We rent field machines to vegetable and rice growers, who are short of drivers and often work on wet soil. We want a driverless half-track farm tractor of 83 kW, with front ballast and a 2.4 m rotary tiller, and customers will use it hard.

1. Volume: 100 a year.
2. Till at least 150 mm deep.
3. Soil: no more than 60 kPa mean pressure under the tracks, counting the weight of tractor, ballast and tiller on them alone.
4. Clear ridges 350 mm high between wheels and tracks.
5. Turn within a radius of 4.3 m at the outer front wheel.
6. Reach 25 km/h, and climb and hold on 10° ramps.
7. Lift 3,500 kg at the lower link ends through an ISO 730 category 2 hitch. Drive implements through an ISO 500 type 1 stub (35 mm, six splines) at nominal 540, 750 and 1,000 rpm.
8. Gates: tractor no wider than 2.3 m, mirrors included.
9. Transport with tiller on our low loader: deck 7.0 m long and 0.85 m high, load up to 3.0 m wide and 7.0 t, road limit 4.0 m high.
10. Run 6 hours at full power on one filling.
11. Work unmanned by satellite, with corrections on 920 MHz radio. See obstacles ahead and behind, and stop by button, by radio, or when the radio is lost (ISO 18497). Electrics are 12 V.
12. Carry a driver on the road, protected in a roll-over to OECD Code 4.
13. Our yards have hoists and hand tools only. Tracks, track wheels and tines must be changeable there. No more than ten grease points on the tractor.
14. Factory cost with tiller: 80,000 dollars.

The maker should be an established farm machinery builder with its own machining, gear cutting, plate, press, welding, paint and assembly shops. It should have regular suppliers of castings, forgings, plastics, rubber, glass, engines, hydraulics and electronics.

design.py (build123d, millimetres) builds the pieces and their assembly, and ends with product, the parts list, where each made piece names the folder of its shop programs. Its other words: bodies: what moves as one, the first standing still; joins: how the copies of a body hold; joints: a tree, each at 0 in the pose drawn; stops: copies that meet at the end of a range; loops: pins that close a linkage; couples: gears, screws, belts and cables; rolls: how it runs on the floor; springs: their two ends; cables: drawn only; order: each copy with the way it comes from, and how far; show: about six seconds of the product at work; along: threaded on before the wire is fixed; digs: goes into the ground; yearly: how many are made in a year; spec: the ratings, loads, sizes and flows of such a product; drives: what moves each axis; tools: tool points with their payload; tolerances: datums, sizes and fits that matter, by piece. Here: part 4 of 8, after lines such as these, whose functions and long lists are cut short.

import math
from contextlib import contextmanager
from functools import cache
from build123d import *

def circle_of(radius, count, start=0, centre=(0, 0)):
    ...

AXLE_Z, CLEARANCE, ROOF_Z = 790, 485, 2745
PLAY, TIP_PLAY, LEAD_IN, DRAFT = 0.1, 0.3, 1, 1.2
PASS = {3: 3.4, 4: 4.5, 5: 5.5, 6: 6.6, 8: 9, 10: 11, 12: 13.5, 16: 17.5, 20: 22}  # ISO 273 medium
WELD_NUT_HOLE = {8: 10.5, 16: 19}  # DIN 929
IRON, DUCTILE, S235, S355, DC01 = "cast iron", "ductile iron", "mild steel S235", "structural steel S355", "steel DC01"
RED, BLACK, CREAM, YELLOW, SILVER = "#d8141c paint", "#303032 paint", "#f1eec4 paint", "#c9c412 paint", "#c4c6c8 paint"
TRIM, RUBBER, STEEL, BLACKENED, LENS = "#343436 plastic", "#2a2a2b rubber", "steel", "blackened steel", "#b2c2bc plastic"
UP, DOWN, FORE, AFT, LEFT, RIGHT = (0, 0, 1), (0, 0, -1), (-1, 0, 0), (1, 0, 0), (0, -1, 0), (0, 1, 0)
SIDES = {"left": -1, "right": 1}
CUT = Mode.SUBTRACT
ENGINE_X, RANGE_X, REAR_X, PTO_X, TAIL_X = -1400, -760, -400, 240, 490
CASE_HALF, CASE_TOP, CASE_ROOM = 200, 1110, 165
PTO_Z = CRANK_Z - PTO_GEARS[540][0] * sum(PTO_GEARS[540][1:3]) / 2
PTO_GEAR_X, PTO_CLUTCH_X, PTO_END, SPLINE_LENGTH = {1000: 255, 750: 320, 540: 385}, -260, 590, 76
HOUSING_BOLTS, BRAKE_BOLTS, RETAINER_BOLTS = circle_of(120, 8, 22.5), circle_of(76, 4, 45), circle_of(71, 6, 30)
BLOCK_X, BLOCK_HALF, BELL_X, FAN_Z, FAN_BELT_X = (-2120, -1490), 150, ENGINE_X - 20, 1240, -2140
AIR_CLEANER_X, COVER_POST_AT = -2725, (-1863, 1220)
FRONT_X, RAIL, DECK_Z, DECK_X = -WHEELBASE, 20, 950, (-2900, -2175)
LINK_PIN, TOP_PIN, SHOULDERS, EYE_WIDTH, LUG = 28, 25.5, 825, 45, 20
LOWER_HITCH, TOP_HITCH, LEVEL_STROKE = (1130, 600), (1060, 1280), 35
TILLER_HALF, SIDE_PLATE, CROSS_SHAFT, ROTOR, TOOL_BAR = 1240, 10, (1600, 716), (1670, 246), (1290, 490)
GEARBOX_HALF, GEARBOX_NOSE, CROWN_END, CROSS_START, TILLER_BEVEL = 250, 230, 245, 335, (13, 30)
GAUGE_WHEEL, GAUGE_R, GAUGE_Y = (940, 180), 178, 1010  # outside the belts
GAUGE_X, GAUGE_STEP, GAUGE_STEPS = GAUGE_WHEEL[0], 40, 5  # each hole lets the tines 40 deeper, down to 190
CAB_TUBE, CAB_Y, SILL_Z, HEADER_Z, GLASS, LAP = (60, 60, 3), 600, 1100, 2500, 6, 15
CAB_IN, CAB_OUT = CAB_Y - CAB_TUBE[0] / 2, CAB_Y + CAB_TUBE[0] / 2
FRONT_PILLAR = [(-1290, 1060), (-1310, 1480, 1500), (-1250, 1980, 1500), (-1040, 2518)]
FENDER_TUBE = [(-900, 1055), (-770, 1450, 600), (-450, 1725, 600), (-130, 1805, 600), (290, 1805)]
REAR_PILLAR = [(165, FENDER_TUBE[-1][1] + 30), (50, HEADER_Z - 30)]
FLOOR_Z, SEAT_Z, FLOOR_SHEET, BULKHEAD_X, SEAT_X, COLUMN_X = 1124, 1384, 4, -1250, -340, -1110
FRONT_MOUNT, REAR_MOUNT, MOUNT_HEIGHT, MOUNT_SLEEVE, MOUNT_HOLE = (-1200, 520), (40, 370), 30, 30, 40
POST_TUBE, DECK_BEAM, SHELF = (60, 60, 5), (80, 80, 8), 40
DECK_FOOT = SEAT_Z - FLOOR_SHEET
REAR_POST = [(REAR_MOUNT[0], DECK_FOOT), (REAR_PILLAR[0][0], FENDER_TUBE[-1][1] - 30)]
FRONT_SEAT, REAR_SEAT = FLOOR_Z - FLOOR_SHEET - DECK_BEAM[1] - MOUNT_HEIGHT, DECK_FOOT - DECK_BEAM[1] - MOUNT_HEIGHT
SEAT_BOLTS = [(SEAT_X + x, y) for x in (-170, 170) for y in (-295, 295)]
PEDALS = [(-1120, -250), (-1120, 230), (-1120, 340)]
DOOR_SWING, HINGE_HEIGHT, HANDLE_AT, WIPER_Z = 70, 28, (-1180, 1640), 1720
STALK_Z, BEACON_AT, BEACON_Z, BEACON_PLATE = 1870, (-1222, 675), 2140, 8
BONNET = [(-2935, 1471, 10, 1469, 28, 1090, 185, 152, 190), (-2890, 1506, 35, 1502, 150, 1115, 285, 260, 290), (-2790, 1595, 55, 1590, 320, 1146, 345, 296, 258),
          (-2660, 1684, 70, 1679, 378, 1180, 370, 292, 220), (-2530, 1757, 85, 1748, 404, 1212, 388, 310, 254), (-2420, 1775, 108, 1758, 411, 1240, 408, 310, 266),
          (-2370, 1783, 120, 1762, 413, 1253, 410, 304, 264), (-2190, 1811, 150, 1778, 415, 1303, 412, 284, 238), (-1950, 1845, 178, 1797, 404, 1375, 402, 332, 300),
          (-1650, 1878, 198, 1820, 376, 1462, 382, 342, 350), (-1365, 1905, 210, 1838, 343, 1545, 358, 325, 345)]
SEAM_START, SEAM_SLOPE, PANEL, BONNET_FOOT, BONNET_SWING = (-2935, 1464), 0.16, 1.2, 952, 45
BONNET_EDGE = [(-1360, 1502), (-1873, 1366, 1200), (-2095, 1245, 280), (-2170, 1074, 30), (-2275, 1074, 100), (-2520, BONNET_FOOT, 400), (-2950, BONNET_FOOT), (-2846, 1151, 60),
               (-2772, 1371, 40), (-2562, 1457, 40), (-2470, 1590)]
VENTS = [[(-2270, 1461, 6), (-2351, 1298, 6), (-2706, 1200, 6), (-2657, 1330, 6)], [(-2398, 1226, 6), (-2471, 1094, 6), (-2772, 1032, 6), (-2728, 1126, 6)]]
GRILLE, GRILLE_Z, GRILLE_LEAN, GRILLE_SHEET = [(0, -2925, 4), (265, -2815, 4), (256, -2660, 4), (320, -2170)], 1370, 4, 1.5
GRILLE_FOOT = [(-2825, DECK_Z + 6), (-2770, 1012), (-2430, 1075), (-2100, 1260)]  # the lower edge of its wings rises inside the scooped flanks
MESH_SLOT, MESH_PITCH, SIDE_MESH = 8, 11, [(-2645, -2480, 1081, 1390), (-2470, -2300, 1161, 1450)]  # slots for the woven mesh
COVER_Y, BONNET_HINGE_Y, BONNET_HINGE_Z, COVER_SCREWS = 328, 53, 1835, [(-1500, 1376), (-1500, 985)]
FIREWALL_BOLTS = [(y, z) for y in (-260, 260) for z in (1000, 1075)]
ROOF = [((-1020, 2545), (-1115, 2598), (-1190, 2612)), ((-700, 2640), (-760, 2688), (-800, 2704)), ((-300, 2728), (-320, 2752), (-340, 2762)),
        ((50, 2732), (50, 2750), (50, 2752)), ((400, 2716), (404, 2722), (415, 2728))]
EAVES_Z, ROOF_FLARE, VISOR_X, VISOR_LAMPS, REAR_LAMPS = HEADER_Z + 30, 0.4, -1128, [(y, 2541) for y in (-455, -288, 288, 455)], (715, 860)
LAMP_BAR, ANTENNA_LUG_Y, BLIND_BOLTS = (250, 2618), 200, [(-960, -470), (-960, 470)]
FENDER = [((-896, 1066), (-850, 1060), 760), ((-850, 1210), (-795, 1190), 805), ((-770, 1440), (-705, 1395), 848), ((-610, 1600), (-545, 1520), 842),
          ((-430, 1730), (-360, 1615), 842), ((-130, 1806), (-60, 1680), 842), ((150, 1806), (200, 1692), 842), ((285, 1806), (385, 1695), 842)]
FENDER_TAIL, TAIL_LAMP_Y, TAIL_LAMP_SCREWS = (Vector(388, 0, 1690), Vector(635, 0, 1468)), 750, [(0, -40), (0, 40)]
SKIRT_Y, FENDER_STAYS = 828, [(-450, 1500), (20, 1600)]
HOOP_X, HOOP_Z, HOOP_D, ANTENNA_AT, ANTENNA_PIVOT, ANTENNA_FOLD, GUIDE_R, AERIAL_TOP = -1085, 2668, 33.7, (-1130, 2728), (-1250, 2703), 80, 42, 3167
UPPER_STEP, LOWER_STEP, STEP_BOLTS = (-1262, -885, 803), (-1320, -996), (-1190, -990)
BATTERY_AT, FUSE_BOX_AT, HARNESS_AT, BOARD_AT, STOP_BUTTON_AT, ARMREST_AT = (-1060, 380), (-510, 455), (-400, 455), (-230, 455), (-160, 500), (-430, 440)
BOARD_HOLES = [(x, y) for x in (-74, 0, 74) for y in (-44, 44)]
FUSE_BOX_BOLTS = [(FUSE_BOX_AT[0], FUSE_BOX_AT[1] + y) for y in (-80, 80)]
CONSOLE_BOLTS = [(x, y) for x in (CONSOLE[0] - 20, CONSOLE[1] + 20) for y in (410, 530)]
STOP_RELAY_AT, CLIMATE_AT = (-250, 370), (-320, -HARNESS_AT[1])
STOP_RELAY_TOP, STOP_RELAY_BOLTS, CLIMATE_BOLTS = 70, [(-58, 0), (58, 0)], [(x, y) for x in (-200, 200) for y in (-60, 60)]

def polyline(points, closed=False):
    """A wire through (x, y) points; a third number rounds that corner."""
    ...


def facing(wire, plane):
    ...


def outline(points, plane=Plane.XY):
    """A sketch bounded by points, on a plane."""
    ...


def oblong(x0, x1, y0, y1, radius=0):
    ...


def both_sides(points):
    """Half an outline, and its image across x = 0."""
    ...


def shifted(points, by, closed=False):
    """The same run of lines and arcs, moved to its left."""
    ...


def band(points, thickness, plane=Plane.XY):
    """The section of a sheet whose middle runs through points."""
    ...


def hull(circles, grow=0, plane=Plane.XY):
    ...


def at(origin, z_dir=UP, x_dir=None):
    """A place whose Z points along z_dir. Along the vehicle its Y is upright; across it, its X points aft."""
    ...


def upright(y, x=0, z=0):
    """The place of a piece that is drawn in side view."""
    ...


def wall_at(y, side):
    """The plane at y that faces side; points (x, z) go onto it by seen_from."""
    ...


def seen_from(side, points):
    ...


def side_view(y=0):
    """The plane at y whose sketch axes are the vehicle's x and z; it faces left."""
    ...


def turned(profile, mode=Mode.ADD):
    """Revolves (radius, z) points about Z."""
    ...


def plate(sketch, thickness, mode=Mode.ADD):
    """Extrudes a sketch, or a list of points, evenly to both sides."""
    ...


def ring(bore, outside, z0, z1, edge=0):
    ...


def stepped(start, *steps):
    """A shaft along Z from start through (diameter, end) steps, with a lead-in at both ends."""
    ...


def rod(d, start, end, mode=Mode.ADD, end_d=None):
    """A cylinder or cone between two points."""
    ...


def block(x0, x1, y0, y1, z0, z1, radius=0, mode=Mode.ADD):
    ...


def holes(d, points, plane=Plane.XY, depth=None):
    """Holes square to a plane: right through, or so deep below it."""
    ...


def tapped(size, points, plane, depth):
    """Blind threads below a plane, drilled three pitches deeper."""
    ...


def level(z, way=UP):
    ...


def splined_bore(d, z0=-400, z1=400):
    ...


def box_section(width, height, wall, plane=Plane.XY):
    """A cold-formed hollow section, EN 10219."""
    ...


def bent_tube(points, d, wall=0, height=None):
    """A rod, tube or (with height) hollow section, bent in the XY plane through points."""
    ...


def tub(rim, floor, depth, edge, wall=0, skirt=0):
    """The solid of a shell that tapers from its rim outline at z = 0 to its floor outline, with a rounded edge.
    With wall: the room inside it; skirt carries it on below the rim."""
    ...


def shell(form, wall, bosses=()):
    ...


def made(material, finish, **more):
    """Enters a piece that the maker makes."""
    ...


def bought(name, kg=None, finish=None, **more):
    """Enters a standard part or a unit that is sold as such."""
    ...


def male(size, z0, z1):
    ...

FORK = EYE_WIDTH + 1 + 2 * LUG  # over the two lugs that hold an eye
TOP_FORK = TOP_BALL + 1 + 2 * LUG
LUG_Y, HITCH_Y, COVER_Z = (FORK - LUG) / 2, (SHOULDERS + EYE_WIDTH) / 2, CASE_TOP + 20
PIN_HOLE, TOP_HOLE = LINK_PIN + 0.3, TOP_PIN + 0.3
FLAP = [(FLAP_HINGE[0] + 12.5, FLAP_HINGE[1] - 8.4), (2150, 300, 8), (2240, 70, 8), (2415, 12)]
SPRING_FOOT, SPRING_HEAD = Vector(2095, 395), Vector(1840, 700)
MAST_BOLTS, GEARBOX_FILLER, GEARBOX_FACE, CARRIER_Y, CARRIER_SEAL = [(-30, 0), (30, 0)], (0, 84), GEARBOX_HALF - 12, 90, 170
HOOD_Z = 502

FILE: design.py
@made(S355, RED)
def make_rear_flap():
    with BuildPart() as part:
        plate(band(FLAP, 3), 2 * TILLER_HALF - 4)
    return part.part


@made(S355, RED)
def make_flap_tube():
    with BuildPart() as part:
        ring(26, 30, 1 - TILLER_HALF, TILLER_HALF - 1)
    return part.part


@made(S355, RED)
def make_flap_pivot():
    with BuildPart() as part:
        rod(25, (0, 0, -70), (0, 0, 18))
    return part.part


SPRING_WAY = (SPRING_HEAD - SPRING_FOOT).normalized()
SPRING_LENGTH = round((SPRING_HEAD - SPRING_FOOT).length)


def spring_seat(spot, way):
    """A shoulder with a tongue that goes into the spring."""
    return [tuple(spot + way * along + Vector(UP).cross(way) * off)[:2] for along, off in ((0, -26), (0, -13.5), (60, -13.5), (60, 13.5), (0, 13.5), (0, 26))]


@made(S355, BLACK)
def make_spring_post():
    with BuildPart() as part:
        plate([(1790, HOOD_Z), (1775, 640, 20), *spring_seat(SPRING_FOOT + SPRING_WAY * SPRING_LENGTH, -SPRING_WAY), (1790, 800, 10), (1720, 810, 10), (1690, HOOD_Z)], 10)
    return part.part


@made(S355, RED)
def make_flap_lug():
    with BuildPart() as part:
        top = shifted(FLAP, 1.6)
        on_flap = lambda share: tuple(a + (b - a) * share for a, b in zip(top[0], top[1]))
        plate([on_flap(0.35), on_flap(0.95), *spring_seat(SPRING_FOOT, SPRING_WAY)], 10)
    return part.part


@made("spring steel", BLACK)
def make_flap_spring():
    with BuildPart() as part:
        ring(30, 40, 0, SPRING_LENGTH)
    return part.part


@made(S355, RED)
def make_lower_hitch_lug():
    with BuildPart() as part:
        (x, z), (bar_x, bar_z) = LOWER_HITCH, TOOL_BAR
        plate([(x - 42, z + 42, 40), (x - 42, z - 30, 40), (bar_x - 40, bar_z - 28), (bar_x - 40, bar_z + 40), (bar_x + 28, bar_z + 40), (x + 50, z + 42, 40)], LUG)
        holes(PIN_HOLE, [LOWER_HITCH])
    return part.part


MAST_Z = CROSS_SHAFT[1] + 150 + 15
HITCH_FRAME = [(25 + FORK / 2 - HITCH_Y, 0), (25 + FORK / 2 - HITCH_Y, 190, 150), (-25 - TOP_FORK / 2, 490, 150), (-25 - TOP_FORK / 2, 670)]


@made(S355, RED)
def make_mast_foot():
    with BuildPart() as part:
        extrude(outline(oblong(-62, 62, -60, 60, 10)), 15)
        holes(PASS[16], MAST_BOLTS)
    return part.part


@made(S355, RED)
def make_mast():
    with BuildPart() as part:
        plate([(1540, MAST_Z), (1660, MAST_Z), (1320, 1095, 20), (1290, 1095), (1230, 1010)], LUG)
    return part.part


@made(S355, BLACK)
def make_hitch_head():
    with BuildPart() as part:
        x, z = TOP_HITCH
        plate([(1230, 1010), (1290, 1095), (x + 50, z + 50, 30), (x - 42, z + 50, 40), (x - 42, z - 40, 30), (1090, 1010, 20)], LUG)
        holes(TOP_HOLE, [TOP_HITCH])
    return part.part


@made(S235, BLACK)
def make_hitch_leg():
    with BuildPart() as part:
        bent_tube(HITCH_FRAME, 50, 4, 50)
    return part.part


GAUGE_BOLTS = [(GAUGE_X, 590 + k * GAUGE_STEP) for k in (0, 2)]


@made(S355, BLACK)
def make_gauge_bracket():
    with BuildPart() as part:
        x, z = TOOL_BAR
        plate([(GAUGE_X - 40, z + 10, 10), (x - 80, z - 80, 30), (x + 30, z - 80, 10), (x + 30, z - 40.2), (x - 40, z - 40.2), (x - 40, z + 40.2), (x + 30, z + 40.2),
               (x + 30, z + 80, 10), (x - 110, z + 80, 60), (GAUGE_X + 45, z + 215, 10), (GAUGE_X - 40, z + 215, 10)], LUG)
        holes(16, GAUGE_BOLTS)
    return part.part


@made(S355, BLACK)
def make_gauge_stem():
    with BuildPart() as part:
        x, z = GAUGE_WHEEL
        plate([(x - 35, 860, 8), (x - 35, z - 40, 30), (x + 35, z - 40, 30), (x + 35, 860, 8)], 25)
        holes(PASS[16], [(x, GAUGE_BOLTS[0][1] + k * GAUGE_STEP) for k in range(-GAUGE_STEPS, 4)])
        holes(20, [GAUGE_WHEEL])
    return part.part


SOCKET, SOCKET_LENGTH, SOCKET_Y = (60, 60, 5), 180, 1175


@made(S355, RED)
def make_stand_socket():
    with BuildPart() as part:
        plate(box_section(*SOCKET), SOCKET_LENGTH)  # it takes a leg of the parking stand
    return part.part


GAUGE = "gauge wheel 356 x 150 on sealed bearings, with M20 stub axle"


@bought(GAUGE, 7, RUBBER)
def make_gauge_wheel():
    with BuildPart() as part:
        turned([(17.6, 10), (GAUGE_R, 10, 35), (GAUGE_R, 160, 35), (110, 160, 8), (98, 135), (40, 135), (17.6, 135)])
    return part.part


@bought(GAUGE, 1.2, BLACK, threads=[male(20, 0, -25)])
def make_gauge_axle():
    with BuildPart() as part:
        stepped(-25, (20, 0), (50, 9.9), (35, 135.1), (60, 146))
    return part.part


CARDAN = "guarded telescopic PTO shaft with slip clutch 1500 N m, 35 six-spline yokes with clamp bolts in the grooves"
CARDAN_ENDS = (PTO_END + 54, PTO_Z), (CROSS_SHAFT[0] - GEARBOX_NOSE - 104, CROSS_SHAFT[1])
GUARD_CONE = [(30, 100), (56, 100), (78, 0), (81, 0), (58, 104), (30, 104)]


def cardan_yoke():
    """Two ears round a cross at the origin, with their pins along X, and the hub along Z."""
    plate(outline([(-20, 66), (-20, -20, 20), (20, -20, 20), (20, 66)], Plane.YZ), 92)
    block(-33, 33, -30, 30, -30, 53, mode=CUT)
    holes(22 + PLAY, [(0, 0)], Plane.YZ)
    rod(60, (0, 0, 53), (0, 0, 100))


@bought(CARDAN, 1.3, BLACK)
def make_cardan_end():
    with BuildPart() as part:
        cardan_yoke()
        splined_bore(35, 50, 100)
    return part.part


@bought(CARDAN, 0.6)
def make_cardan_cross():
    with BuildPart() as part:
        rod(22, (-46, 0, 0), (46, 0, 0))
        rod(22, (0, -46, 0), (0, 46, 0))
        plate(circle_of(32.8 / math.cos(math.pi / 8), 8, 22.5), 24)
    return part.part


@bought(CARDAN, 5, "#e0c020 plastic")
def make_cardan_tube():
    with BuildPart() as part:
        cardan_yoke()
        turned([(0, 99), (40, 99), (40, 395), (25.1, 395), (25.1, 110), (0, 110)])
        turned(GUARD_CONE)
    return part.part


@bought(CARDAN, 7, BLACK)
def make_cardan_shaft():
    with BuildPart() as part:
        cardan_yoke()
        stepped(99, (110, 125), (50, 410))
        turned(GUARD_CONE)
    return part.part


# ---------------------------------------------------------------- cab


def flank(start, end, z, off):
    """Where the face that lies off behind a leaning centre line crosses the height z, and its lean."""
    lean = math.atan2(end[0] - start[0], end[1] - start[1])
    return start[0] + (z - start[1]) * math.tan(lean) + off / math.cos(lean), math.degrees(lean)


def mitred(length, start=0, end=0, tube=CAB_TUBE):
    extrude(box_section(*tube, level(-100)), length + 200)
    for z, angle, way in ((0, start, -1), (length, end, 1)):
        split(bisect_by=Plane((0, 0, z), z_dir=Vector(-math.tan(math.radians(angle)), 0, 1) * way), keep=Keep.BOTTOM)


SILL_FRONT, SILL_REAR = flank(*FRONT_PILLAR[:2], SILL_Z, 30), flank(*FENDER_TUBE[:2], SILL_Z, -30)
HEADER_FRONT, HEADER_REAR = flank(*FRONT_PILLAR[2:], HEADER_Z, 30), flank(*REAR_PILLAR, HEADER_Z, 30)
SILL = (SILL_REAR[0] - SILL_FRONT[0], SILL_FRONT[1], SILL_REAR[1])
HEADER = (HEADER_REAR[0] - HEADER_FRONT[0], HEADER_FRONT[1], HEADER_REAR[1])
POST = (math.dist(*REAR_PILLAR), HEADER_REAR[1], HEADER_REAR[1])
LOWER_POST = (math.dist(*REAR_POST), *[flank(*REAR_POST, 0, 0)[1]] * 2)
REAR_WIPER = (POST[0] - 90, -250)


@made(S355, BLACK)
def make_front_pillar():
    with BuildPart() as part:
        bent_tube(FRONT_PILLAR, CAB_TUBE[0], CAB_TUBE[2], CAB_TUBE[1])
    return part.part


@made(S355, BLACK)
def make_fender_tube():
    with BuildPart() as part:
        bent_tube(FENDER_TUBE, CAB_TUBE[0], CAB_TUBE[2], CAB_TUBE[1])
    return part.part


@made(S355, BLACK)
def make_rear_pillar():
    with BuildPart() as part:
        mitred(*POST, POST_TUBE)
    return part.part


@made(S355, BLACK)
def make_rear_post():
    with BuildPart() as part:
        mitred(*LOWER_POST, POST_TUBE)
    return part.part


@made(S355, BLACK)
def make_deck_beam():
    with BuildPart() as part:
        plate(box_section(*DECK_BEAM), 2 * CAB_OUT)
        holes(MOUNT_HOLE, [(0, side * REAR_MOUNT[1]) for side in SIDES.values()], Plane.YZ)
    return part.part


@made(S355, BLACK)
def make_mount_pad():
    with BuildPart() as part:
        plate(box_section(*DECK_BEAM), 2 * (CAB_IN - 2 - FRONT_MOUNT[1]))
        holes(MOUNT_HOLE, [(0, 0)], Plane.YZ)
    return part.part


@made(S355, BLACK)
def make_door_sill():
    with BuildPart() as part:
        mitred(*SILL)
        holes(PASS[10], [(0, x - SILL_FRONT[0]) for x in STEP_BOLTS], Plane.YZ)
    return part.part


@made(S355, BLACK)
def make_door_header():
    with BuildPart() as part:
        mitred(*HEADER)
    return part.part


@made(S355, BLACK)
def make_cab_cross_beam():
    with BuildPart() as part:
        plate(box_section(*CAB_TUBE), 2 * CAB_IN)
    return part.part


FLOOR_NUTS = SEAT_BOLTS + CONSOLE_BOLTS + FUSE_BOX_BOLTS + [(COLUMN_X, y) for y in (-100, 100)] + [(x + step, y) for x, y in PEDALS for step in (-90, -60)]
FLOOR_NUTS += [(x + dx, y + dy) for (x, y), screws in ((STOP_RELAY_AT, STOP_RELAY_BOLTS), (CLIMATE_AT, CLIMATE_BOLTS)) for dx, dy in screws]


@made(S235, BLACK)
def make_cab_floor():
    with BuildPart() as part:
        low, high = FLOOR_Z - FLOOR_SHEET / 2, SEAT_Z - FLOOR_SHEET / 2
        plate(band([(flank(*FRONT_PILLAR[:2], FLOOR_Z - FLOOR_SHEET, 30)[0], low), (-740, low, 8), (-640, high, 8), (110, high, 8), (182, 1560)], FLOOR_SHEET, side_view()), 2 * CAB_IN - 4)
        holes(MOUNT_HOLE, [(x, side * y) for x, y in (FRONT_MOUNT, REAR_MOUNT) for side in SIDES.values()])
        holes(PASS[8], FLOOR_NUTS)
        holes(4, [(BOARD_AT[0] + x, BOARD_AT[1] + y) for x, y in BOARD_HOLES])
        holes(70, [HARNESS_AT, CLIMATE_AT])
        holes(56, [(COLUMN_X, y) for y in (-148, 148)])  # hoses and cables enter the column from below
    return part.part


@made(DC01, BLACK)
def make_cab_side_wall():
    with BuildPart() as part:
        plate([(-1255, 1078), (-1255, FLOOR_Z), (flank(*FENDER_TUBE[:2], FLOOR_Z, 0)[0], FLOOR_Z), *FENDER_TUBE[1:], (290, 1720, 30), (130, DECK_FOOT, 30),
               (-100, DECK_FOOT, 20), (-130, 1260, 20), (-330, 1240, 60), (-640, 1078, 60)], 2)
    return part.part


@bought("cab mount cushion 80 x 30, used in pairs on a through bolt", 0.2, RUBBER, material="rubber NR")
def make_cab_mount():
    with BuildPart() as part:
        ring(MOUNT_SLEEVE, 80, 0, MOUNT_HEIGHT)
        ring(MOUNT_SLEEVE, MOUNT_HOLE, 0, MOUNT_HEIGHT + 12)
    return part.part


@made(S355, STEEL)
def make_mount_sleeve():
    with BuildPart() as part:
        ring(21, MOUNT_SLEEVE, 0, SEAT_Z + MOUNT_HEIGHT - REAR_SEAT)
    return part.part


@made(S355, BLACK)
def make_front_cab_bracket():
    with BuildPart() as part:
        x, top = FRONT_MOUNT[0], FRONT_SEAT
        plate([(ENGINE_X, 810), (x + 42, top - 70, 30), (x + 42, top), (x - 42, top), (x - 55, top - 40, 30), (ENGINE_X, 930)], 50)
        tapped(20, [(x, 0)], wall_at(top, 1), 38)
    return part.part


BRACKET_Y, SHELF_X, SHELF_Z = (CASE_HALF + 25, CASE_HALF + 50), (REAR_MOUNT[0] - 70, REAR_MOUNT[0] + 60), REAR_SEAT - SHELF


@made(S355, BLACK)
def make_rear_cab_bracket():
    with BuildPart() as part:
        thickness = BRACKET_Y[1] - BRACKET_Y[0]
        rod(284, (0, AXLE_Z, -thickness / 2), (0, AXLE_Z, thickness / 2))
        plate([(-138, AXLE_Z + 20), (138, AXLE_Z + 20), (SHELF_X[1], SHELF_Z), (SHELF_X[0], SHELF_Z), (-130, AXLE_Z + 160, 100)], thickness)
        holes(210, [(0, AXLE_Z)])
        holes(PASS[16], [(x, AXLE_Z + z) for x, z in HOUSING_BOLTS])
    return part.part


@made(S355, BLACK)
def make_cab_shelf():
    with BuildPart() as part:
        extrude(outline(oblong(*SHELF_X, BRACKET_Y[0], REAR_MOUNT[1] + 50, 8)), SHELF / 2, both=True)
        holes(20, [REAR_MOUNT])
    return part.part


@made(S235, BLACK)
def make_bulkhead():
    with BuildPart() as part:
        plate(both_sides([(322, FLOOR_Z), (322, 1760, 150), (172, 1915, 130)]), 3)
    return part.part


DASH = ([(-315, 1490, 40), (315, 1490, 40), (315, 1755, 130), (165, 1905, 130), (-165, 1905, 130), (-315, 1755, 130)],
        [(-265, 1570, 40), (265, 1570, 40), (265, 1775, 120), (145, 1895, 120), (-145, 1895, 120), (-265, 1775, 120)], 140, 30)


@made("ASA", "#d8141c plastic")
def make_dash_cowl():
    with BuildPart() as part:
        shell(DASH, 3)
    return part.part


def glass(name, kg):
    return bought(name, kg, "clear", material="glass")


@glass("curved laminated windscreen, 6 mm", 24.5)
def make_windscreen():
    with BuildPart() as part:
        plate(band(shifted(FRONT_PILLAR, 30 + GLASS / 2), GLASS, side_view()), 2 * CAB_OUT)
        plate(outline(oblong(-CAB_Y, CAB_Y, 1105, 2500, 40), Plane.YZ), 4000, Mode.INTERSECT)
        holes(18, [(0, 0)], Plane(wiper_seat()))
    return part.part


def wiper_seat():
    x, lean = flank(*FRONT_PILLAR[1:3], WIPER_Z, -30)
    return at((x, -480, WIPER_Z), Vector(FORE).rotate(Axis.Y, lean), RIGHT)


@glass("toughened door glass with edge seal, 6 mm", 17.5)
def make_door_glass():
    with BuildPart() as part:
        front, low = shifted(FRONT_PILLAR, LAP - 30), shifted(FENDER_TUBE, 30 - LAP)
        foot, top, waist = SILL_Z + 30 - LAP, HEADER_Z - 30 + LAP, low[-1][1]
        plate([(flank(*front[:2], foot, 0)[0], foot, 30), *front[1:3], (flank(*front[2:], top, 0)[0], top, 50), (flank(*REAR_PILLAR, top, LAP - 30)[0], top, 40),
               (flank(*REAR_PILLAR, waist, LAP - 30)[0], waist, 20), *low[3:0:-1], (flank(*low[:2], foot, 0)[0], foot, 30)], GLASS)
        holes(18, [(HANDLE_AT[0] - 15, HANDLE_AT[1])])
    return part.part


@glass("heated rear window, 6 mm", 11.5)
def make_rear_window():
    with BuildPart() as part:
        extrude(outline(oblong(20, POST[0] + 45, -CAB_IN - 25, CAB_IN + 25, 30)), GLASS)
        holes(18, [REAR_WIPER])
    return part.part


@glass("lower rear pane, 6 mm", 4.5)
def make_lower_pane():
    with BuildPart() as part:
        extrude(outline(oblong(-265, 18, 4 - CAB_IN, CAB_IN - 4, 10)), GLASS)
    return part.part


def hinge_base(swing):
    """The fixed half of a hinge about Z: its foot, two ears with the pin, and the stop."""
    block(-18, 22, -HINGE_HEIGHT, -20, -50, 50)
    rod(14, (0, 0, -50), (0, 0, 50))
    stop = Plane(Rot(0, 0, -swing))
    plate(outline(oblong(-34, -20, 4, 12), stop), 100)
    for z in (-50, 26):
        extrude(outline([(-18, -24), (18, -24), (18, 18, 17), (-18, 18, 17)], level(z)), 24)
        extrude(outline(oblong(-30, 0, 4, 12), stop.offset(z)), 24)


def hinge_leaf():
    Cylinder(17, 51.6)
    block(-60, 0, -16, 4, -24, 24)
    holes(14 + PLAY, [(0, 0)])


DOOR_HINGE = "weld-on hinge for a glass cab door, with stop"


@bought(DOOR_HINGE, 0.8, BLACK, material=S235)
def make_door_hinge():
    with BuildPart() as part:
        hinge_base(DOOR_SWING)
    return part.part


@bought(DOOR_HINGE, 0.9, BLACK)
def make_door_hinge_arm():
    with BuildPart() as part:
        hinge_leaf()
        block(-340, -40, GLASS - HINGE_HEIGHT, 8, -36, 36, 9)
        block(-270, -110, 5, 9, -16, 16, mode=CUT)
        for x in (-305, -75):  # caps over the screws through the glass
            rod(26, (x, 7, 0), (x, 12, 0), end_d=21)
    return part.part


LATCH, LATCH_FOOT = "rotary latch 4 kN with release lever and striker pin", 12


@bought(LATCH, 0.45, BLACK, material=S235)
def make_latch():
    with BuildPart() as part:
        block(40, 85, -30, 30, -LATCH_FOOT, 25)
        block(62, 78, 0, 95, 10, 20, 3)
        block(30, 90, -8, 8, -7, 30, mode=CUT)
    return part.part


@bought(LATCH, 0.05, material=S235)
def make_striker():
    with BuildPart() as part:
        rod(12, (0, 0, 0), (60, 0, 0))
    return part.part


@bought("cab door handle with push button and lock", 0.4, TRIM)
def make_door_handle():
    with BuildPart() as part:
        extrude(outline(oblong(-38, 38, -120, 120, 25)), 18, taper=10)
        plate(band([(10, -100), (52, -75, 30), (52, 75, 30), (10, 100)], 16, Plane.ZY), 34)
        for y in (-58, 58):  # push button and lock
            rod(24, (0, y, 50), (0, y, 64))
    return part.part


DOOR_RAIL = [(-1130, 1720), (-480, 1810, 400), (-130, 1940, 60), (-190, 2400)]


@made(S235, BLACK)
def make_door_rail():
    with BuildPart() as part:
        bent_tube(DOOR_RAIL, 20, 2, 20)
    return part.part


RAIL_FOOT, RAIL_HEAD = Vector(-1318, 0, 1300), Vector(-1290, 0, 1825)
GRAB_RAIL = [(0, 0), (125, 0, 50), (125, (RAIL_HEAD - RAIL_FOOT).length, 50), (0, (RAIL_HEAD - RAIL_FOOT).length)]
LAMP_STALK = [(-1276, CAB_OUT), (-1276, 830, 45), (-1500, 830)]


@made(S235, BLACK)
def make_grab_rail():
    with BuildPart() as part:
        bent_tube(GRAB_RAIL, 25, 2)
    return part.part


@made(S235, BLACK)
def make_lamp_stalk():
    with BuildPart() as part:
        bent_tube(LAMP_STALK, 22, 3)
    return part.part


@made(S235, BLACK)
def make_beacon_plate():
    with BuildPart() as part:
        extrude(outline([(-26, -26, 25), (BEACON_AT[1] - CAB_OUT, -26), (BEACON_AT[1] - CAB_OUT, 26), (-26, 26, 25)]), BEACON_PLATE)
        holes(PASS[10], [(0, 0)])
    return part.part


def lamp_body():
    """A round lamp that shines along Z from a flat back at z = 0."""
    return Solid.revolve(outline([(0, 0), (28, 0), (54, 22, 40), (56, 62, 4), (46, 62), (46, 54), (0, 54)], Plane.XZ), 360, Axis.Z)


WORK_LAMP = "LED work lamp 12 V 24 W"


@bought(WORK_LAMP, 0.45, TRIM)
def make_work_lamp():
    with BuildPart() as part:
        add(lamp_body())
        for z, r in ((4, 28), (12, 37), (21, 44), (31, 49), (44, 51)):  # cooling ribs
            turned(oblong(r, 60, z, z + 4), CUT)
        rod(24, (0, 30, 30), (0, 62, 30))
        holes(8, [(0, 0)], level(0, DOWN), 25)
        holes(8, [(0, -30)], wall_at(62, 1), 23)
    return part.part


@bought("work lamp lens, four LEDs", 0.06, "#8fa59c plastic")
def make_lamp_lens():
    with BuildPart() as part:
        turned([(0, 54), (46, 54), (46, 59), (0, 59)])
        for x, y in circle_of(23, 4):
            rod(26, (x, y, 59), (x, y, 64), end_d=14)
    return part.part


@bought("stalk lamp housing with clamp and LED work lamp 12 V 24 W", 1.1, TRIM)
def make_stalk_lamp():
    with BuildPart() as part:
        block(-30, 30, -36, 36, -110, 125, 22)
        rod(34, (0, 0, 110), (-35, 0, 190))
        add(at((-35, 0, 200), FORE) * lamp_body())
        holes(22, [(0, 0)], Plane.YZ.offset(30), 40)
    return part.part


@bought("indicator and position lamp 12 V 21 W", 0.2, LENS)
def make_indicator():
    with BuildPart() as part:
        block(-85, -30, -38, 38, -100, 110, 24)
    return part.part


WIPER = "wiper motor 12 V with grommet"


@bought(WIPER, 1.1, TRIM)
def make_wiper_motor():
    with BuildPart() as part:
        block(-40, 130, -45, 45, -55, 0, 12)
        rod(18, (0, 0, -5), (0, 0, 30))
    return part.part


@bought("wiper arm with blade 400", 0.2, TRIM)
def make_wiper_arm():
    with BuildPart() as part:
        extrude(hull([(0, 0, 17), (430, 0, 6)], plane=level(16)), 14)
        block(130, 480, -4, 4, 9, 17)
        holes(18, [(0, 0)])
    return part.part


@bought("slow-moving vehicle sign, self-adhesive", 0.2, "#e8604c plastic")
def make_slow_vehicle_sign():
    with BuildPart() as part:
        extrude(outline([(0, -150), (70, -195), (340, -42), (340, 42), (70, 195), (0, 150)]), 2)
    return part.part


@bought("air suspension seat with belt and seat switch", 34, TRIM)
def make_seat():
    with BuildPart() as part:
        block(-195, 195, -315, 315, 0, 6)
        for z in range(4, 100, 26):  # bellows
            block(-190, 190, -170, 170, z, z + 22, 9)
        block(-170, 170, -150, 150, 0, 125)
        block(-250, 220, -245, 245, 120, 235, 45)
        back = Pos(170, 0, 200) * Rot(0, 10, 0)
        rest = Solid.extrude(outline(both_sides([(225, 0, 50), (245, 230, 300), (165, 470, 80)]), Plane.YZ), (100, 0, 0))
        add(back * rest.fillet(32, rest.faces().filter_by(Axis.X).edges()))
        block(-90, 250, -278, -215, 370, 420, 20)
        holes(PASS[8], [(x - SEAT_X, y) for x, y in SEAT_BOLTS], level(6), 6)
    return part.part


STEERING_COLUMN = "tilting steering column with wheel, electric auto-steer motor 12 V and orbital valve"
WHEEL_HUB = Pos(170, 0, 730) * Rot(0, 18, 0)


@bought(STEERING_COLUMN, 13, TRIM)
def make_steering_column():
    with BuildPart() as part:
        block(-60, 60, -185, 185, 0, 6)
        for side in SIDES.values():
            block(-45, 45, side * 118, side * 180, 0, 40, 5)
        loft([outline(oblong(-50, 50, -75, 75, 25), level(6)), outline(oblong(-42, 42, -55, 55, 25), Plane(WHEEL_HUB))], ruled=True)
        holes(25 + PLAY, [(0, 0)], Plane(WHEEL_HUB), 61)
        holes(PASS[8], [(0, -100), (0, 100)])
    return part.part


@bought(STEERING_COLUMN, 1.6, TRIM)
def make_steering_wheel():
    with BuildPart() as part:
        stepped(-60, (25, PLAY), (95, 50))
        turned(oblong(160, 190, 45, 75, 14))
        for angle in (60, 180, 300):
            plate(band([(30, 25), (172, 60)], 12, Plane(Rot(0, 0, angle) * upright(0))), 36)
    return part.part


@bought("floor pedal with position sensor", 0.9, TRIM)
def make_pedal():
    with BuildPart() as part:
        block(-105, 40, -30, 30, 0, 6)
        plate(band([(25, 3), (10, 90, 30), (-35, 170)], 12, side_view()), 70)
        holes(PASS[8], [(-90, 0), (-60, 0)])
    return part.part


# ---------------------------------------------------------------- bonnet


def curve(points):
    """A cubic B-spline that starts and ends on its control points."""
    spans = len(points) - 3
    return Edge.make_bspline(points, [0] * 3 + [k / spans for k in range(spans + 1)] + [1] * 3, 3)


def patch(net, outward, lift=0, trim=None):
    """A free-form sheet: its outside is shaped by a net of control points, or lies by lift above that face.
    Where its rim lies on the plane trim, the edge is cut along that plane."""
    grid = [[Vector(p) for p in row] for row in net]
    slope = lambda run, k: sum(((b - a).normalized() for a, b in zip(run[max(k - 1, 0):k + 1], run[max(k, 1):k + 2])), Vector())
    normals = [[slope(row, j).cross(slope([other[j] for other in grid], i)).normalized() for j in range(len(row))] for i, row in enumerate(grid)]
    sign, steps, faces = math.copysign(1, normals[-2][len(net[0]) // 2].dot(Vector(outward))), 8 * (len(net) - 3), []
    for off in (lift, lift - PANEL):
        moved = [[p + normal * sign * off for p, normal in zip(*rows)] for rows in zip(grid, normals)]
        for i, j in [(i, j) for i, row in enumerate(grid) for j, p in enumerate(row) if trim and trim.contains(p, 0.001)]:
            inward = max(slope(grid[i], j), slope([row[j] for row in grid], i), key=lambda way: abs(way.dot(trim.z_dir)))
            moved[i][j] -= inward * ((moved[i][j] - grid[i][j]).dot(trim.z_dir) / inward.dot(trim.z_dir))
        columns = [curve(column).geom_adaptor() for column in zip(*moved)]
        faces.append(Shell.make_loft([Wire([curve([Vector(column.Value(k / steps)) for column in columns])]) for k in range(steps + 1)]).face())
    return Solid(Shell(faces + [Face.make_surface_from_curves(a, b) for a, b in zip(faces[0].edges(), faces[1].edges())]))


def across_both(half):
    """A row of points from the right edge to the middle, carried on to the left edge."""
    return half + [(x, -y, z) for x, y, z in half[-2::-1]]


def seam_z(x):
    return SEAM_START[1] + SEAM_SLOPE * (x - SEAM_START[0])


@cache
def bonnet_top_skin(lift=0):
    net = []
    for x, top, crown, crown_z, half, *_ in BONNET:
        seam, run, rise = seam_z(x), half - crown, crown_z - seam_z(x)
        sunk = 0.07 * (x < -2400)  # the shoulders of the nose are set in
        shoulder = [(x, crown + out * run, seam + up * rise) for out, up in
                    ((1, 0), (0.95, 0.2), (0.92 - sunk, 0.27), (0.66 - sunk, 0.6 - sunk / 2), (0.14, 0.92 - sunk), (0, 1))]
        net.append(across_both([*shoulder, (x, 0.88 * crown, crown_z + 0.2 * (top - crown_z)), (x, 0.4 * crown, top), (x, 0, top)]))
    return patch(net, UP, lift, Plane(spot_at(0, SEAM_START), z_dir=(-SEAM_SLOPE, 0, 1)))


@cache
def bonnet_side_skin(side):
    net = []
    for k, (x, *_, half, ridge, wide, waist, foot) in enumerate(BONNET):
        x, half, drop = x - 55 * (k == 0), max(half, wide - 40), ridge - 930
        row = [(half, seam_z(x) + 1), ((half + wide) / 2 + 10, (seam_z(x) + ridge) / 2), (wide, ridge + 14), (wide, ridge), (wide - 8, ridge - 14),
               (waist, ridge - 0.4 * drop), (foot + 16, ridge - 0.7 * drop), (foot, ridge - drop)]
        net.append([(x, side * y, z) for y, z in row])
    return patch(net, (0, side, 0))


@made(DC01, RED)
def make_bonnet_top():
    with BuildPart() as part:
        add(bonnet_top_skin())
    return part.part


def bonnet_side(side):
    add(bonnet_side_skin(side))
    plate(outline([*BONNET_EDGE[:-1], (-2508, seam_z(-2508) - PLAY), (-1360, seam_z(-1360) - PLAY)], side_view()), 1000, Mode.INTERSECT)
    for vent in VENTS:
        plate(outline(vent, side_view()), 1000, CUT)


@made(DC01, RED)
def make_left_bonnet_side():
    with BuildPart() as part:
        bonnet_side(-1)
    return part.part


@made(DC01, RED)
def make_right_bonnet_side():
    with BuildPart() as part:
        bonnet_side(1)
    return part.part


@made(DC01, SILVER)
def make_bonnet_crest():
    with BuildPart() as part:
        add(bonnet_top_skin(PANEL + PLAY))
        plate([(-2550, -30, 20), (-2030, -45, 10), (-2030, 45, 10), (-2550, 30, 20)], 4000, Mode.INTERSECT)
    return part.part


FORMER_X = ENGINE_X - HINGE_HEIGHT - 40


@made(DC01, RED)
def make_bonnet_former():
    with BuildPart() as part:
        inside = make_bonnet_top().faces().sort_by(SortBy.AREA)[-2]
        add(Solid.extrude(Pos(0, 0, -0.1) * inside, (0, 0, -300)))
        block(FORMER_X - 2, FORMER_X, -300, 300, 1745, 2000, mode=Mode.INTERSECT)
    return part.part

@made(S235, RED)
def make_bonnet_rib():
    with BuildPart() as part:
        # It takes the moment of a hinge into the skin
        under = lambda x: min(hit.Z for hit, _ in make_bonnet_top().find_intersection_points(Axis((x, BONNET_HINGE_Y + 1.5, 0), UP))) - PLAY
        top = [Vector(x, under(x)) for x in range(FORMER_X - 2, -2300, -100)]
        foot = polyline([tuple(top[-1])[:2], (top[-1].X, top[-1].Y - 20), (-2000, 1748), (top[0].X, 1748), tuple(top[0])[:2]])
        plate(facing(Wire([Edge.make_spline(top), *foot.edges()]), Plane.XY), 3)
    return part.part


def foot_line(xs):
    """Points just inside the right side panel at its foot."""
    return [(x, bonnet_side_skin(1).find_intersection_points(Axis((x, 0, BONNET_FOOT), RIGHT))[0][0].Y - PLAY) for x in xs]


@made(S235, BLACK)
def make_bonnet_base():
    with BuildPart() as part:
        half = [(-2975, 0, 200), (-2945, 205, 30), *foot_line(range(-2880, -2630, 20)), (-2640, 200), (-2790, 200, 60), (-2870, 0, 100)]
        extrude(outline(half + [(p[0], -p[1], *p[2:]) for p in half[-2:0:-1]], level(DECK_Z)), 6)
    return part.part


GRILLE_PLAN = Plane(Pos(GRILLE[0][1], 0, GRILLE_Z) * Rot(0, GRILLE_LEAN, 0) * Pos(-GRILLE[0][1], 0, 0) * Rot(0, 0, -90))
GRILLE_LINE = both_sides(GRILLE[::-1])
LAMP_SCREWS = {"headlamp": [(225, 60), (262, 50)], "lower lamp": [(252, -160), (240, -270)]}


def grille_face(side):
    """The outside of one half of the grille's front: X runs outward from the nose, and Z points forward."""
    (_, nose, _), (y, x, _) = GRILLE[:2]
    way = Vector(-side * y, x - nose).normalized()
    return Plane(GRILLE_PLAN.location * at((0, nose, 0), way.cross(Vector(0, 0, -side)), way)).offset(GRILLE_SHEET / 2)


@made(DC01, BLACK)
def make_grille():
    with BuildPart() as part:
        plate(band(GRILLE_LINE, GRILLE_SHEET, GRILLE_PLAN), 1200)
        plate(outline([(-3000, DECK_Z + 6), *GRILLE_FOOT, (-2100, seam_z(-2100) - 3), (-3000, seam_z(-3000) - 3)], side_view()), 800, Mode.INTERSECT)
        for side in SIDES.values():
            holes(PASS[6], seen_from(side, sum(LAMP_SCREWS.values(), [])), grille_face(side).offset(1), 4)
            slots = [Solid.extrude(outline(oblong(42, end, -side * z - MESH_SLOT / 2, -side * z + MESH_SLOT / 2), grille_face(side).offset(4)), grille_face(side).z_dir * -8)
                     for low, high, end in ((-396, -290, 262), (-286, -110, 215), (-33, 78, 180)) for z in range(low, high, MESH_PITCH)]
            add(slots, mode=CUT)
        for x0, x1, low, high in SIDE_MESH:  # behind the vents of the bonnet's sides
            add([Solid.make_box(x1 - x0, 800, MESH_SLOT, Plane((x0, -400, z))) for z in range(low, high, MESH_PITCH)], mode=CUT)
    return part.part


@made("aluminium 5052-H32", SILVER)
def make_grille_trim():
    with BuildPart() as part:
        vee = both_sides([GRILLE[1][:2], GRILLE[0]])
        plate(band(shifted(vee, GRILLE_SHEET / 2 + 1.5), 3, GRILLE_PLAN), 800)
        for side in SIDES.values():
            plate(outline(seen_from(side, [(22, -420), (36, -112), (280, -18), (280, -2), (22, -58), (22, 420), (320, 420), (320, -420)]), grille_face(side)), 14, CUT)
        for z, way, half in ((-58, 1, 22), (-360, -1, 26)):
            extrude(outline(oblong(-half, half, -3000, -2800), GRILLE_PLAN.offset(z)), way * 500, mode=CUT)
    return part.part


HEADLAMP = [(-2868, 180, 1470), (-2822, 272, 1477), (-2765, 315, 1487), (-2650, 368, 1505), (-2518, 398, 1526), (-2567, 398, 1461), (-2670, 374, 1419), (-2776, 330, 1375), (-2826, 275, 1373), (-2858, 200, 1410)]
LOWER_LAMP = [(-2823, 272, 1346), (-2790, 312, 1346), (-2850, 280, 1153), (-2878, 250, 1050), (-2890, 195, 1050), (-2872, 205, 1170)]


def nose_lamp(corners, screws, side):
    ConvexPolyhedron([(x + back, side * (y - inward), z) for x, y, z in corners for back, inward in ((0, 0), ((0, 110) if y > 300 else (70, 25)))])
    plate(outline(shifted(GRILLE_LINE, GRILLE_SHEET / 2), GRILLE_PLAN), 1200, CUT)
    holes(6, seen_from(side, screws), grille_face(side).offset(12), 12)


@bought("LED headlamp 12 V 45 W, left", 1.2, LENS)
def make_left_headlamp():
    with BuildPart() as part:
        nose_lamp(HEADLAMP, LAMP_SCREWS["headlamp"], SIDES["left"])
    return part.part


@bought("LED corner work lamp 12 V 18 W, left", 0.5, LENS)
def make_left_lower_lamp():
    with BuildPart() as part:
        nose_lamp(LOWER_LAMP, LAMP_SCREWS["lower lamp"], SIDES["left"])
    return part.part


@bought("LED headlamp 12 V 45 W, right", 1.2, LENS)
def make_right_headlamp():
    with BuildPart() as part:
        nose_lamp(HEADLAMP, LAMP_SCREWS["headlamp"], SIDES["right"])
    return part.part


@bought("LED corner work lamp 12 V 18 W, right", 0.5, LENS)
def make_right_lower_lamp():
    with BuildPart() as part:
        nose_lamp(LOWER_LAMP, LAMP_SCREWS["lower lamp"], SIDES["right"])
    return part.part


BONNET_HINGE = "weld-on bonnet torque hinge with balance spring and stop"


@bought(BONNET_HINGE, 0.8, BLACK, material=S235)
def make_bonnet_hinge():
    with BuildPart() as part:
        hinge_base(BONNET_SWING)
    return part.part


@bought(BONNET_HINGE, 0.9, BLACK, material=S235)
def make_bonnet_hinge_arm():
    with BuildPart() as part:
        hinge_leaf()
        block(-85, -45, -16, 40, -24, 24)
    return part.part


@made(S235, BLACK)
def make_firewall():
    with BuildPart() as part:
        x, y = ENGINE_X + 2, COVER_Y - 2
        extrude(band([(-1520, -y), (x, -y, 6), (x, y, 6), (-1520, y)], 4, level(945)), 600)
        extrude(outline(both_sides([(y - 16, 1545), (y - 16, 1620, 30), (106, 1720, 30), (106, BONNET_HINGE_Z + 12, 4)]), Plane.YZ.offset(ENGINE_X)), 4)
        plate(outline(oblong(-225, 225, 800, 1230, 90), Plane.YZ.offset(x)), 10, CUT)
        holes(PASS[10], FIREWALL_BOLTS, Plane.YZ)
        holes(WELD_NUT_HOLE[8], COVER_SCREWS, side_view())
    return part.part


@made(DC01, BLACK)
def make_engine_side_cover():
    with BuildPart() as part:
        # the front lower corner is cut back for the tyre
        plate([(-2190, 1130, 10), (-2030, 1045, 60), (-1860, 1045, 40), (-1817, 940, 20), (-1385, 940, 10), (-1385, 1110, 20), (-1365, 1130, 20), (-1365, 1525, 10), (-1900, 1390, 600), (-2080, 1296, 20), (-2080, 1208, 60)], 2)
        for k in range(4):  # louvres
            plate(band([(-2110 + 18 * k, 1135 - 8 * k), (-2030 + 16 * k, 1235 - 22 * k, 200), (-1938, 1290 - 24 * k)], 6), 4, CUT)
        holes(PASS[8], COVER_SCREWS + [COVER_POST_AT])
    return part.part


@made(S235, BLACK, threads=[male(10, -20, 0)])
def make_cover_post():
    with BuildPart() as part:
        stepped(-20, (10, 0), (22, COVER_Y - BLOCK_HALF))
        tapped(8, [(0, 0)], level(COVER_Y - BLOCK_HALF), 18)
    return part.part


# ---------------------------------------------------------------- roof and fenders


def roof_side_y(z):
    return CAB_OUT + 4 + ROOF_FLARE * (z - EAVES_Z)


@cache
def roof_skin():
    return patch([across_both([(x0, roof_side_y(z0), z0), (x1, roof_side_y(z0) - 45, z1), ((x1 + x2) / 2, 480, (z1 + z2) / 2), (x2, 220, z2), (x2, 0, z2)])
                  for (x0, z0), (x1, z1), (x2, z2) in ROOF], UP)


@made(DC01, RED)
def make_roof():
    with BuildPart() as part:
        add(roof_skin())
    return part.part


def roof_flank(lower_edge, below):
    """A plate in the leaning side of the roof, from the roof's edge down to these points."""
    laid = lambda x, z, *radius: (x, (z - EAVES_Z) * math.hypot(1, ROOF_FLARE), *radius)
    crease = [laid(x, z - below) for (x, z), _, _ in ROOF]
    plate(facing(Wire([curve(crease), *polyline([crease[-1], *[laid(*p) for p in lower_edge], crease[0]]).edges()]), Plane.XY), 1.5)


@made(DC01, BLACK)
def make_roof_side():
    with BuildPart() as part:
        roof_flank([(250, 2590, 40), (235, EAVES_Z + 1.5), (-1020, EAVES_Z + 1.5)], 1.4)
        plate(oblong(-220, 130, 55, 120, 15), 4, CUT)
        holes(WELD_NUT_HOLE[8], ROOF_COVER_SCREWS)
    return part.part


ROOF_COVER, ROOF_COVER_SCREWS = [(-390, 40, 10), (205, 14, 10), (210, 108, 15), (275, 112, 10), (325, 166, 8), (-255, 140, 60)], [(-265, 85), (170, 45), (255, 138)]


@made(DC01, BLACK)
def make_roof_cover():
    with BuildPart() as part:
        plate(ROOF_COVER, 2)  # over the opening by which the roof loom is reached
        holes(PASS[8], ROOF_COVER_SCREWS)
    return part.part


@made(DC01, RED)
def make_roof_cheek():
    with BuildPart() as part:
        roof_flank([(370, 2698), (-280, 2672, 150), (-480, 2555, 60), (-1000, EAVES_Z + 5)], 0.75)
    return part.part


@made(DC01, BLACK)
def make_roof_liner():
    with BuildPart() as part:
        edge = roof_side_y(EAVES_Z) + 1
        extrude(outline([(VISOR_X + 2, -515), (-1025, -edge + 12), (-1020, -edge), (240, -edge), (240, edge), (-1020, edge), (-1025, edge - 12), (VISOR_X + 2, 515)]), 1.5)
        plate(oblong(-800, -20, -420, 420, 120), 10, CUT)  # headroom of 1495
        holes(WELD_NUT_HOLE[8], BLIND_BOLTS)
    return part.part


@made(DC01, BLACK)
def make_roof_tail():
    with BuildPart() as part:
        plate(band([(233, EAVES_Z + 1.7), (248, 2592, 4), (388, 2709)], 1, side_view()), 1500)
        plate(outline(both_sides([(roof_side_y(z) - 2, z) for z in (EAVES_Z - 10, ROOF_Z)]), Plane.YZ), 1000, Mode.INTERSECT)
    return part.part


@made(DC01, BLACK)
def make_visor():
    with BuildPart() as part:
        extrude(band([(-1077, -570), (VISOR_X + 1, -516, 4), (VISOR_X + 1, 516, 4), (-1077, 570)], 2, level(2482)), 116)
        for side in SIDES.values():  # the wings follow the roof and clear the windscreen
            wing = Plane((VISOR_X + 1, side * 516, 0), x_dir=(63, side * 68, 0), z_dir=(side * 68, -63, 0))
            plate(outline([(14, 2598), (100, 2568), (100, 2610), (14, 2610)], wing), 6, CUT)
            plate(outline([(14, 2482), (100, 2534), (100, 2470), (14, 2470)], wing), 6, CUT)
        holes(PASS[8], VISOR_LAMPS, Plane.YZ)
    return part.part


@made(S235, BLACK)
def make_lamp_bar():
    with BuildPart() as part:
        plate([(roof_side_y(LAMP_BAR[1] + 4), -20), (REAR_LAMPS[1] + 20, -20, 19), (REAR_LAMPS[1] + 20, 20, 19), (roof_side_y(LAMP_BAR[1] + 4), 20)], 8)
        holes(PASS[8], [(y, 0) for y in REAR_LAMPS])
    return part.part


@cache
def fender_skin(side):
    net = []
    for inner, outer, half in FENDER:
        row = [(CAB_OUT + PLAY, 0), (CAB_OUT + 40, 0), (half - 62, 0.1), (half - 48, 0.14), (half - 38, 0.26), (half, 1)]
        net.append([(inner[0] + (outer[0] - inner[0]) * share, side * y, inner[1] + (outer[1] - inner[1]) * share) for y, share in row])
    return patch(net, UP, trim=Plane(net[-1][0], z_dir=(Vector(net[-1][-1]) - Vector(net[-1][0])).cross(Vector(RIGHT))))


def fender_skirt(side):
    """The side under the red fender, and the tail that is folded in from it."""
    top, foot = FENDER_TAIL
    down = (foot - top).normalized()
    tail = Plane(top + Vector(0, side * SKIRT_Y, 0), x_dir=(0, side, 0), z_dir=down)
    knee = [tuple(end + tail.y_dir * -side * 20)[::2] for end in (top, foot)]
    plate(outline([knee[0], (330, 1700), (-40, 1684, 1500), (-350, 1616, 900), (-540, 1520, 700), (-700, 1385), (-722, 1328, 8), (-316, 1395, 2000), (420, 1482, 300), knee[1]],
                  side_view(side * SKIRT_Y)), 1.5)
    extrude(band([(0, -side * 20), (0, 0, 4), (CAB_OUT + 5 - SKIRT_Y, 0)], 1.5, tail), (foot - top).length)
    holes(PASS[6], TAIL_LAMP_SCREWS, Plane(tail_lamp_seat(side)).offset(5), 10)


def tail_lamp_seat(side):
    """The underside of a fender's tail; X runs down it."""
    top, foot = FENDER_TAIL
    down = (foot - top).normalized()
    return at(foot - down * 60 + Vector(0, side * TAIL_LAMP_Y), down.cross(Vector(RIGHT)), down) * Pos(0, 0, -0.75)


@bought("LED tail, brake and indicator lamp 12 V 6 W in a black hanging case", 0.3, TRIM)
def make_tail_lamp():
    with BuildPart() as part:
        top, foot = FENDER_TAIL
        case = Solid.make_box(56, 130, 130, Plane((-28, -65, -95)))
        add(case.fillet(8, case.edges()).rotate(Axis.Y, -(foot - top).get_angle(Vector(AFT))).split(Plane.XY, Keep.BOTTOM))
        holes(6, TAIL_LAMP_SCREWS, level(0), 14)
    return part.part


@made(DC01, RED)
def make_left_fender():
    with BuildPart() as part:
        add(fender_skin(SIDES["left"]))
    return part.part


@made(DC01, BLACK)
def make_left_fender_skirt():
    with BuildPart() as part:
        fender_skirt(SIDES["left"])
    return part.part


@made(DC01, RED)
def make_right_fender():
    with BuildPart() as part:
        add(fender_skin(SIDES["right"]))
    return part.part


@made(DC01, BLACK)
def make_right_fender_skirt():
    with BuildPart() as part:
        fender_skirt(SIDES["right"])
    return part.part


@made(S235, BLACK)
def make_fender_stay():
    with BuildPart() as part:
        extrude(box_section(40, 40, 2), SKIRT_Y - 0.75 - CAB_IN)
    return part.part


# ---------------------------------------------------------------- roof unit and mirrors

HOOP_Y = CAB_OUT + HOOP_D / 2
HOOP = both_sides([(HOOP_Y, 2415), (HOOP_Y, HOOP_Z, 70)])
MIRROR_ARM = [(HOOP_D / 2, 2510), (360, 2510, 45), (360, 2320)]
GUIDE_AT = tuple(Vector(ANTENNA_PIVOT) + Vector(0, -GUIDE_R).rotate(Axis.Z, -ANTENNA_FOLD / 2))[:2]
ANTENNA_TRAY = (oblong(-145, 145, -290, 290, 40), oblong(-118, 118, -250, 250, 40), 80, 14)
ANTENNA_COVER = (ANTENNA_TRAY[0], oblong(-127, 127, -270, 270, 40), 50, 16)
COVER_HUMPS = [(oblong(-112, 112, *sorted((side * 224, side * 287)), 18), oblong(-100, 100, *sorted((side * 232, side * 280)), 18), 60, 8) for side in SIDES.values()]
TRAY_RIBS = [(oblong(-55, 55, *sorted((side * 170, side * 287)), 14), oblong(-40, 40, *sorted((side * 185, side * 278)), 14), 66, 8) for side in SIDES.values()]
GASKET_GAP, ANTENNA_POSTS, AERIAL_AT = 2, [(x, y) for x in (-85, 85) for y in (-218, 218)], (100, -125)
ROOF_UNITS = {"Inertial unit": (0, 0), "Wifi unit": (0, 172)}


@made(S235, BLACK)
def make_antenna_hoop():
    with BuildPart() as part:
        bent_tube(HOOP, HOOP_D, 3)
    return part.part


@made(S235, BLACK)
def make_mirror_arm():
    with BuildPart() as part:
        bent_tube(MIRROR_ARM, 22, 3)
    return part.part


@made(S235, BLACK)
def make_mirror_bracket():
    with BuildPart() as part:
        (root, z), reach = MIRROR_ARM[0], MIRROR_ARM[1][0]
        plate([(root, z - 11), (root, z - 160), (110, z - 160, 12), (110, z - 55, 15), (reach - 70, z - 25), (reach - 70, z - 11)], 8)
    return part.part


@bought("roller sun blind 900 on two hangers, with a clip-on mirror", 0.9, TRIM)
def make_sun_blind():
    with BuildPart() as part:
        ((_, left), (_, right)), x = BLIND_BOLTS, -25
        rod(34, (x, left - 14, -115), (x, right + 14, -115))
        block(x + 10, x + 34, 230, 430, -170, -60, 10)
        for y in (left, right):
            block(x - 10, x + 10, y - 10, y + 10, -115, 0)
            block(x, 12, y - 10, y + 10, -3, 0)
            holes(PASS[8], [(0, y)], level(0), 3)
    return part.part


@bought("rear view mirror 200 x 280 with clamp", 1.1, TRIM)
def make_mirror():
    with BuildPart() as part:
        add(at((75, 0, 0), FORE) * tub(oblong(-100, 100, -140, 140, 35), oblong(-75, 75, -115, 115, 35), 55, 18))
        block(-22, 30, -24, 24, -30, 45, 10)
        holes(22, [(0, 0)], level(45), 45)
    return part.part


@made(S235, BLACK)
def make_antenna_bracket():
    with BuildPart() as part:
        x, z = ANTENNA_PIVOT
        plate([(x - 14, z + 14, 12), (x - 16, z - 14, 4), (x - 46, z - 22, 8), (x - 40, z - 62, 15), (HOOP_X - 30, z - 62, 10), (HOOP_X, HOOP_Z), (HOOP_X + 22, HOOP_Z + 22, 4), (HOOP_X + 22, z + 14, 8)], 6)
        holes(HOOP_D + 0.3, [(HOOP_X, HOOP_Z)])
        holes(10.2, [ANTENNA_PIVOT])
        with BuildSketch() as slot:
            SlotArc(Edge.make_circle(GUIDE_R, Plane((x, z, 0)), 270 - ANTENNA_FOLD / 2, 270 + ANTENNA_FOLD / 2), 10.2)
        plate(slot.sketch, 10, CUT)
    return part.part


@made(S235, BLACK)
def make_antenna_lug():
    with BuildPart() as part:
        (x, z), top = ANTENNA_PIVOT, ANTENNA_AT[1] - 6
        plate([(x - 14, top), (GUIDE_AT[0] - 18, GUIDE_AT[1] - 2, 10), (GUIDE_AT[0] + 4, GUIDE_AT[1] - 18, 10), (x + 60, z - 8, 20), (x + 200, top - 12, 4), (x + 200, top)], 10)
        holes(10, [ANTENNA_PIVOT, GUIDE_AT])
    return part.part


def unit_bolts(centre=(0, 0)):
    return [(centre[0], centre[1] + y) for y in (-50, 50)]


@made(S235, BLACK)
def make_antenna_base():
    with BuildPart() as part:
        extrude(outline(oblong(-135, 108, -240, 240, 20)), -6)
        holes(6, ANTENNA_POSTS + [p for centre in ROOF_UNITS.values() for p in unit_bolts(centre)])
        holes(18, [(60, 110)])
    return part.part


@made("ASA", TRIM)
def make_antenna_tray():
    with BuildPart() as part:
        shell(ANTENNA_TRAY, 3, TRAY_RIBS)
        holes(PASS[6], ANTENNA_POSTS + [(x, -y) for centre in ROOF_UNITS.values() for x, y in unit_bolts(centre)])
        holes(18, [(60, -110)])
    return part.part


@made("ASA", TRIM)
def make_antenna_cover():
    with BuildPart() as part:
        shell(ANTENNA_COVER, 3, COVER_HUMPS)
        holes(22, [AERIAL_AT])
        holes(PASS[6], ANTENNA_POSTS)
    return part.part


@bought("self-adhesive EPDM foam tape 3 x 3", 0.004, RUBBER, material="foam")
def make_cover_gasket():
    with BuildPart() as part:
        extrude(outline(ANTENNA_TRAY[0]), GASKET_GAP + 0.2)  # 3 thick when free: the cover squeezes it by a third
        extrude(outline(shifted(ANTENNA_TRAY[0], 3, closed=True)), 3, mode=CUT)
    return part.part
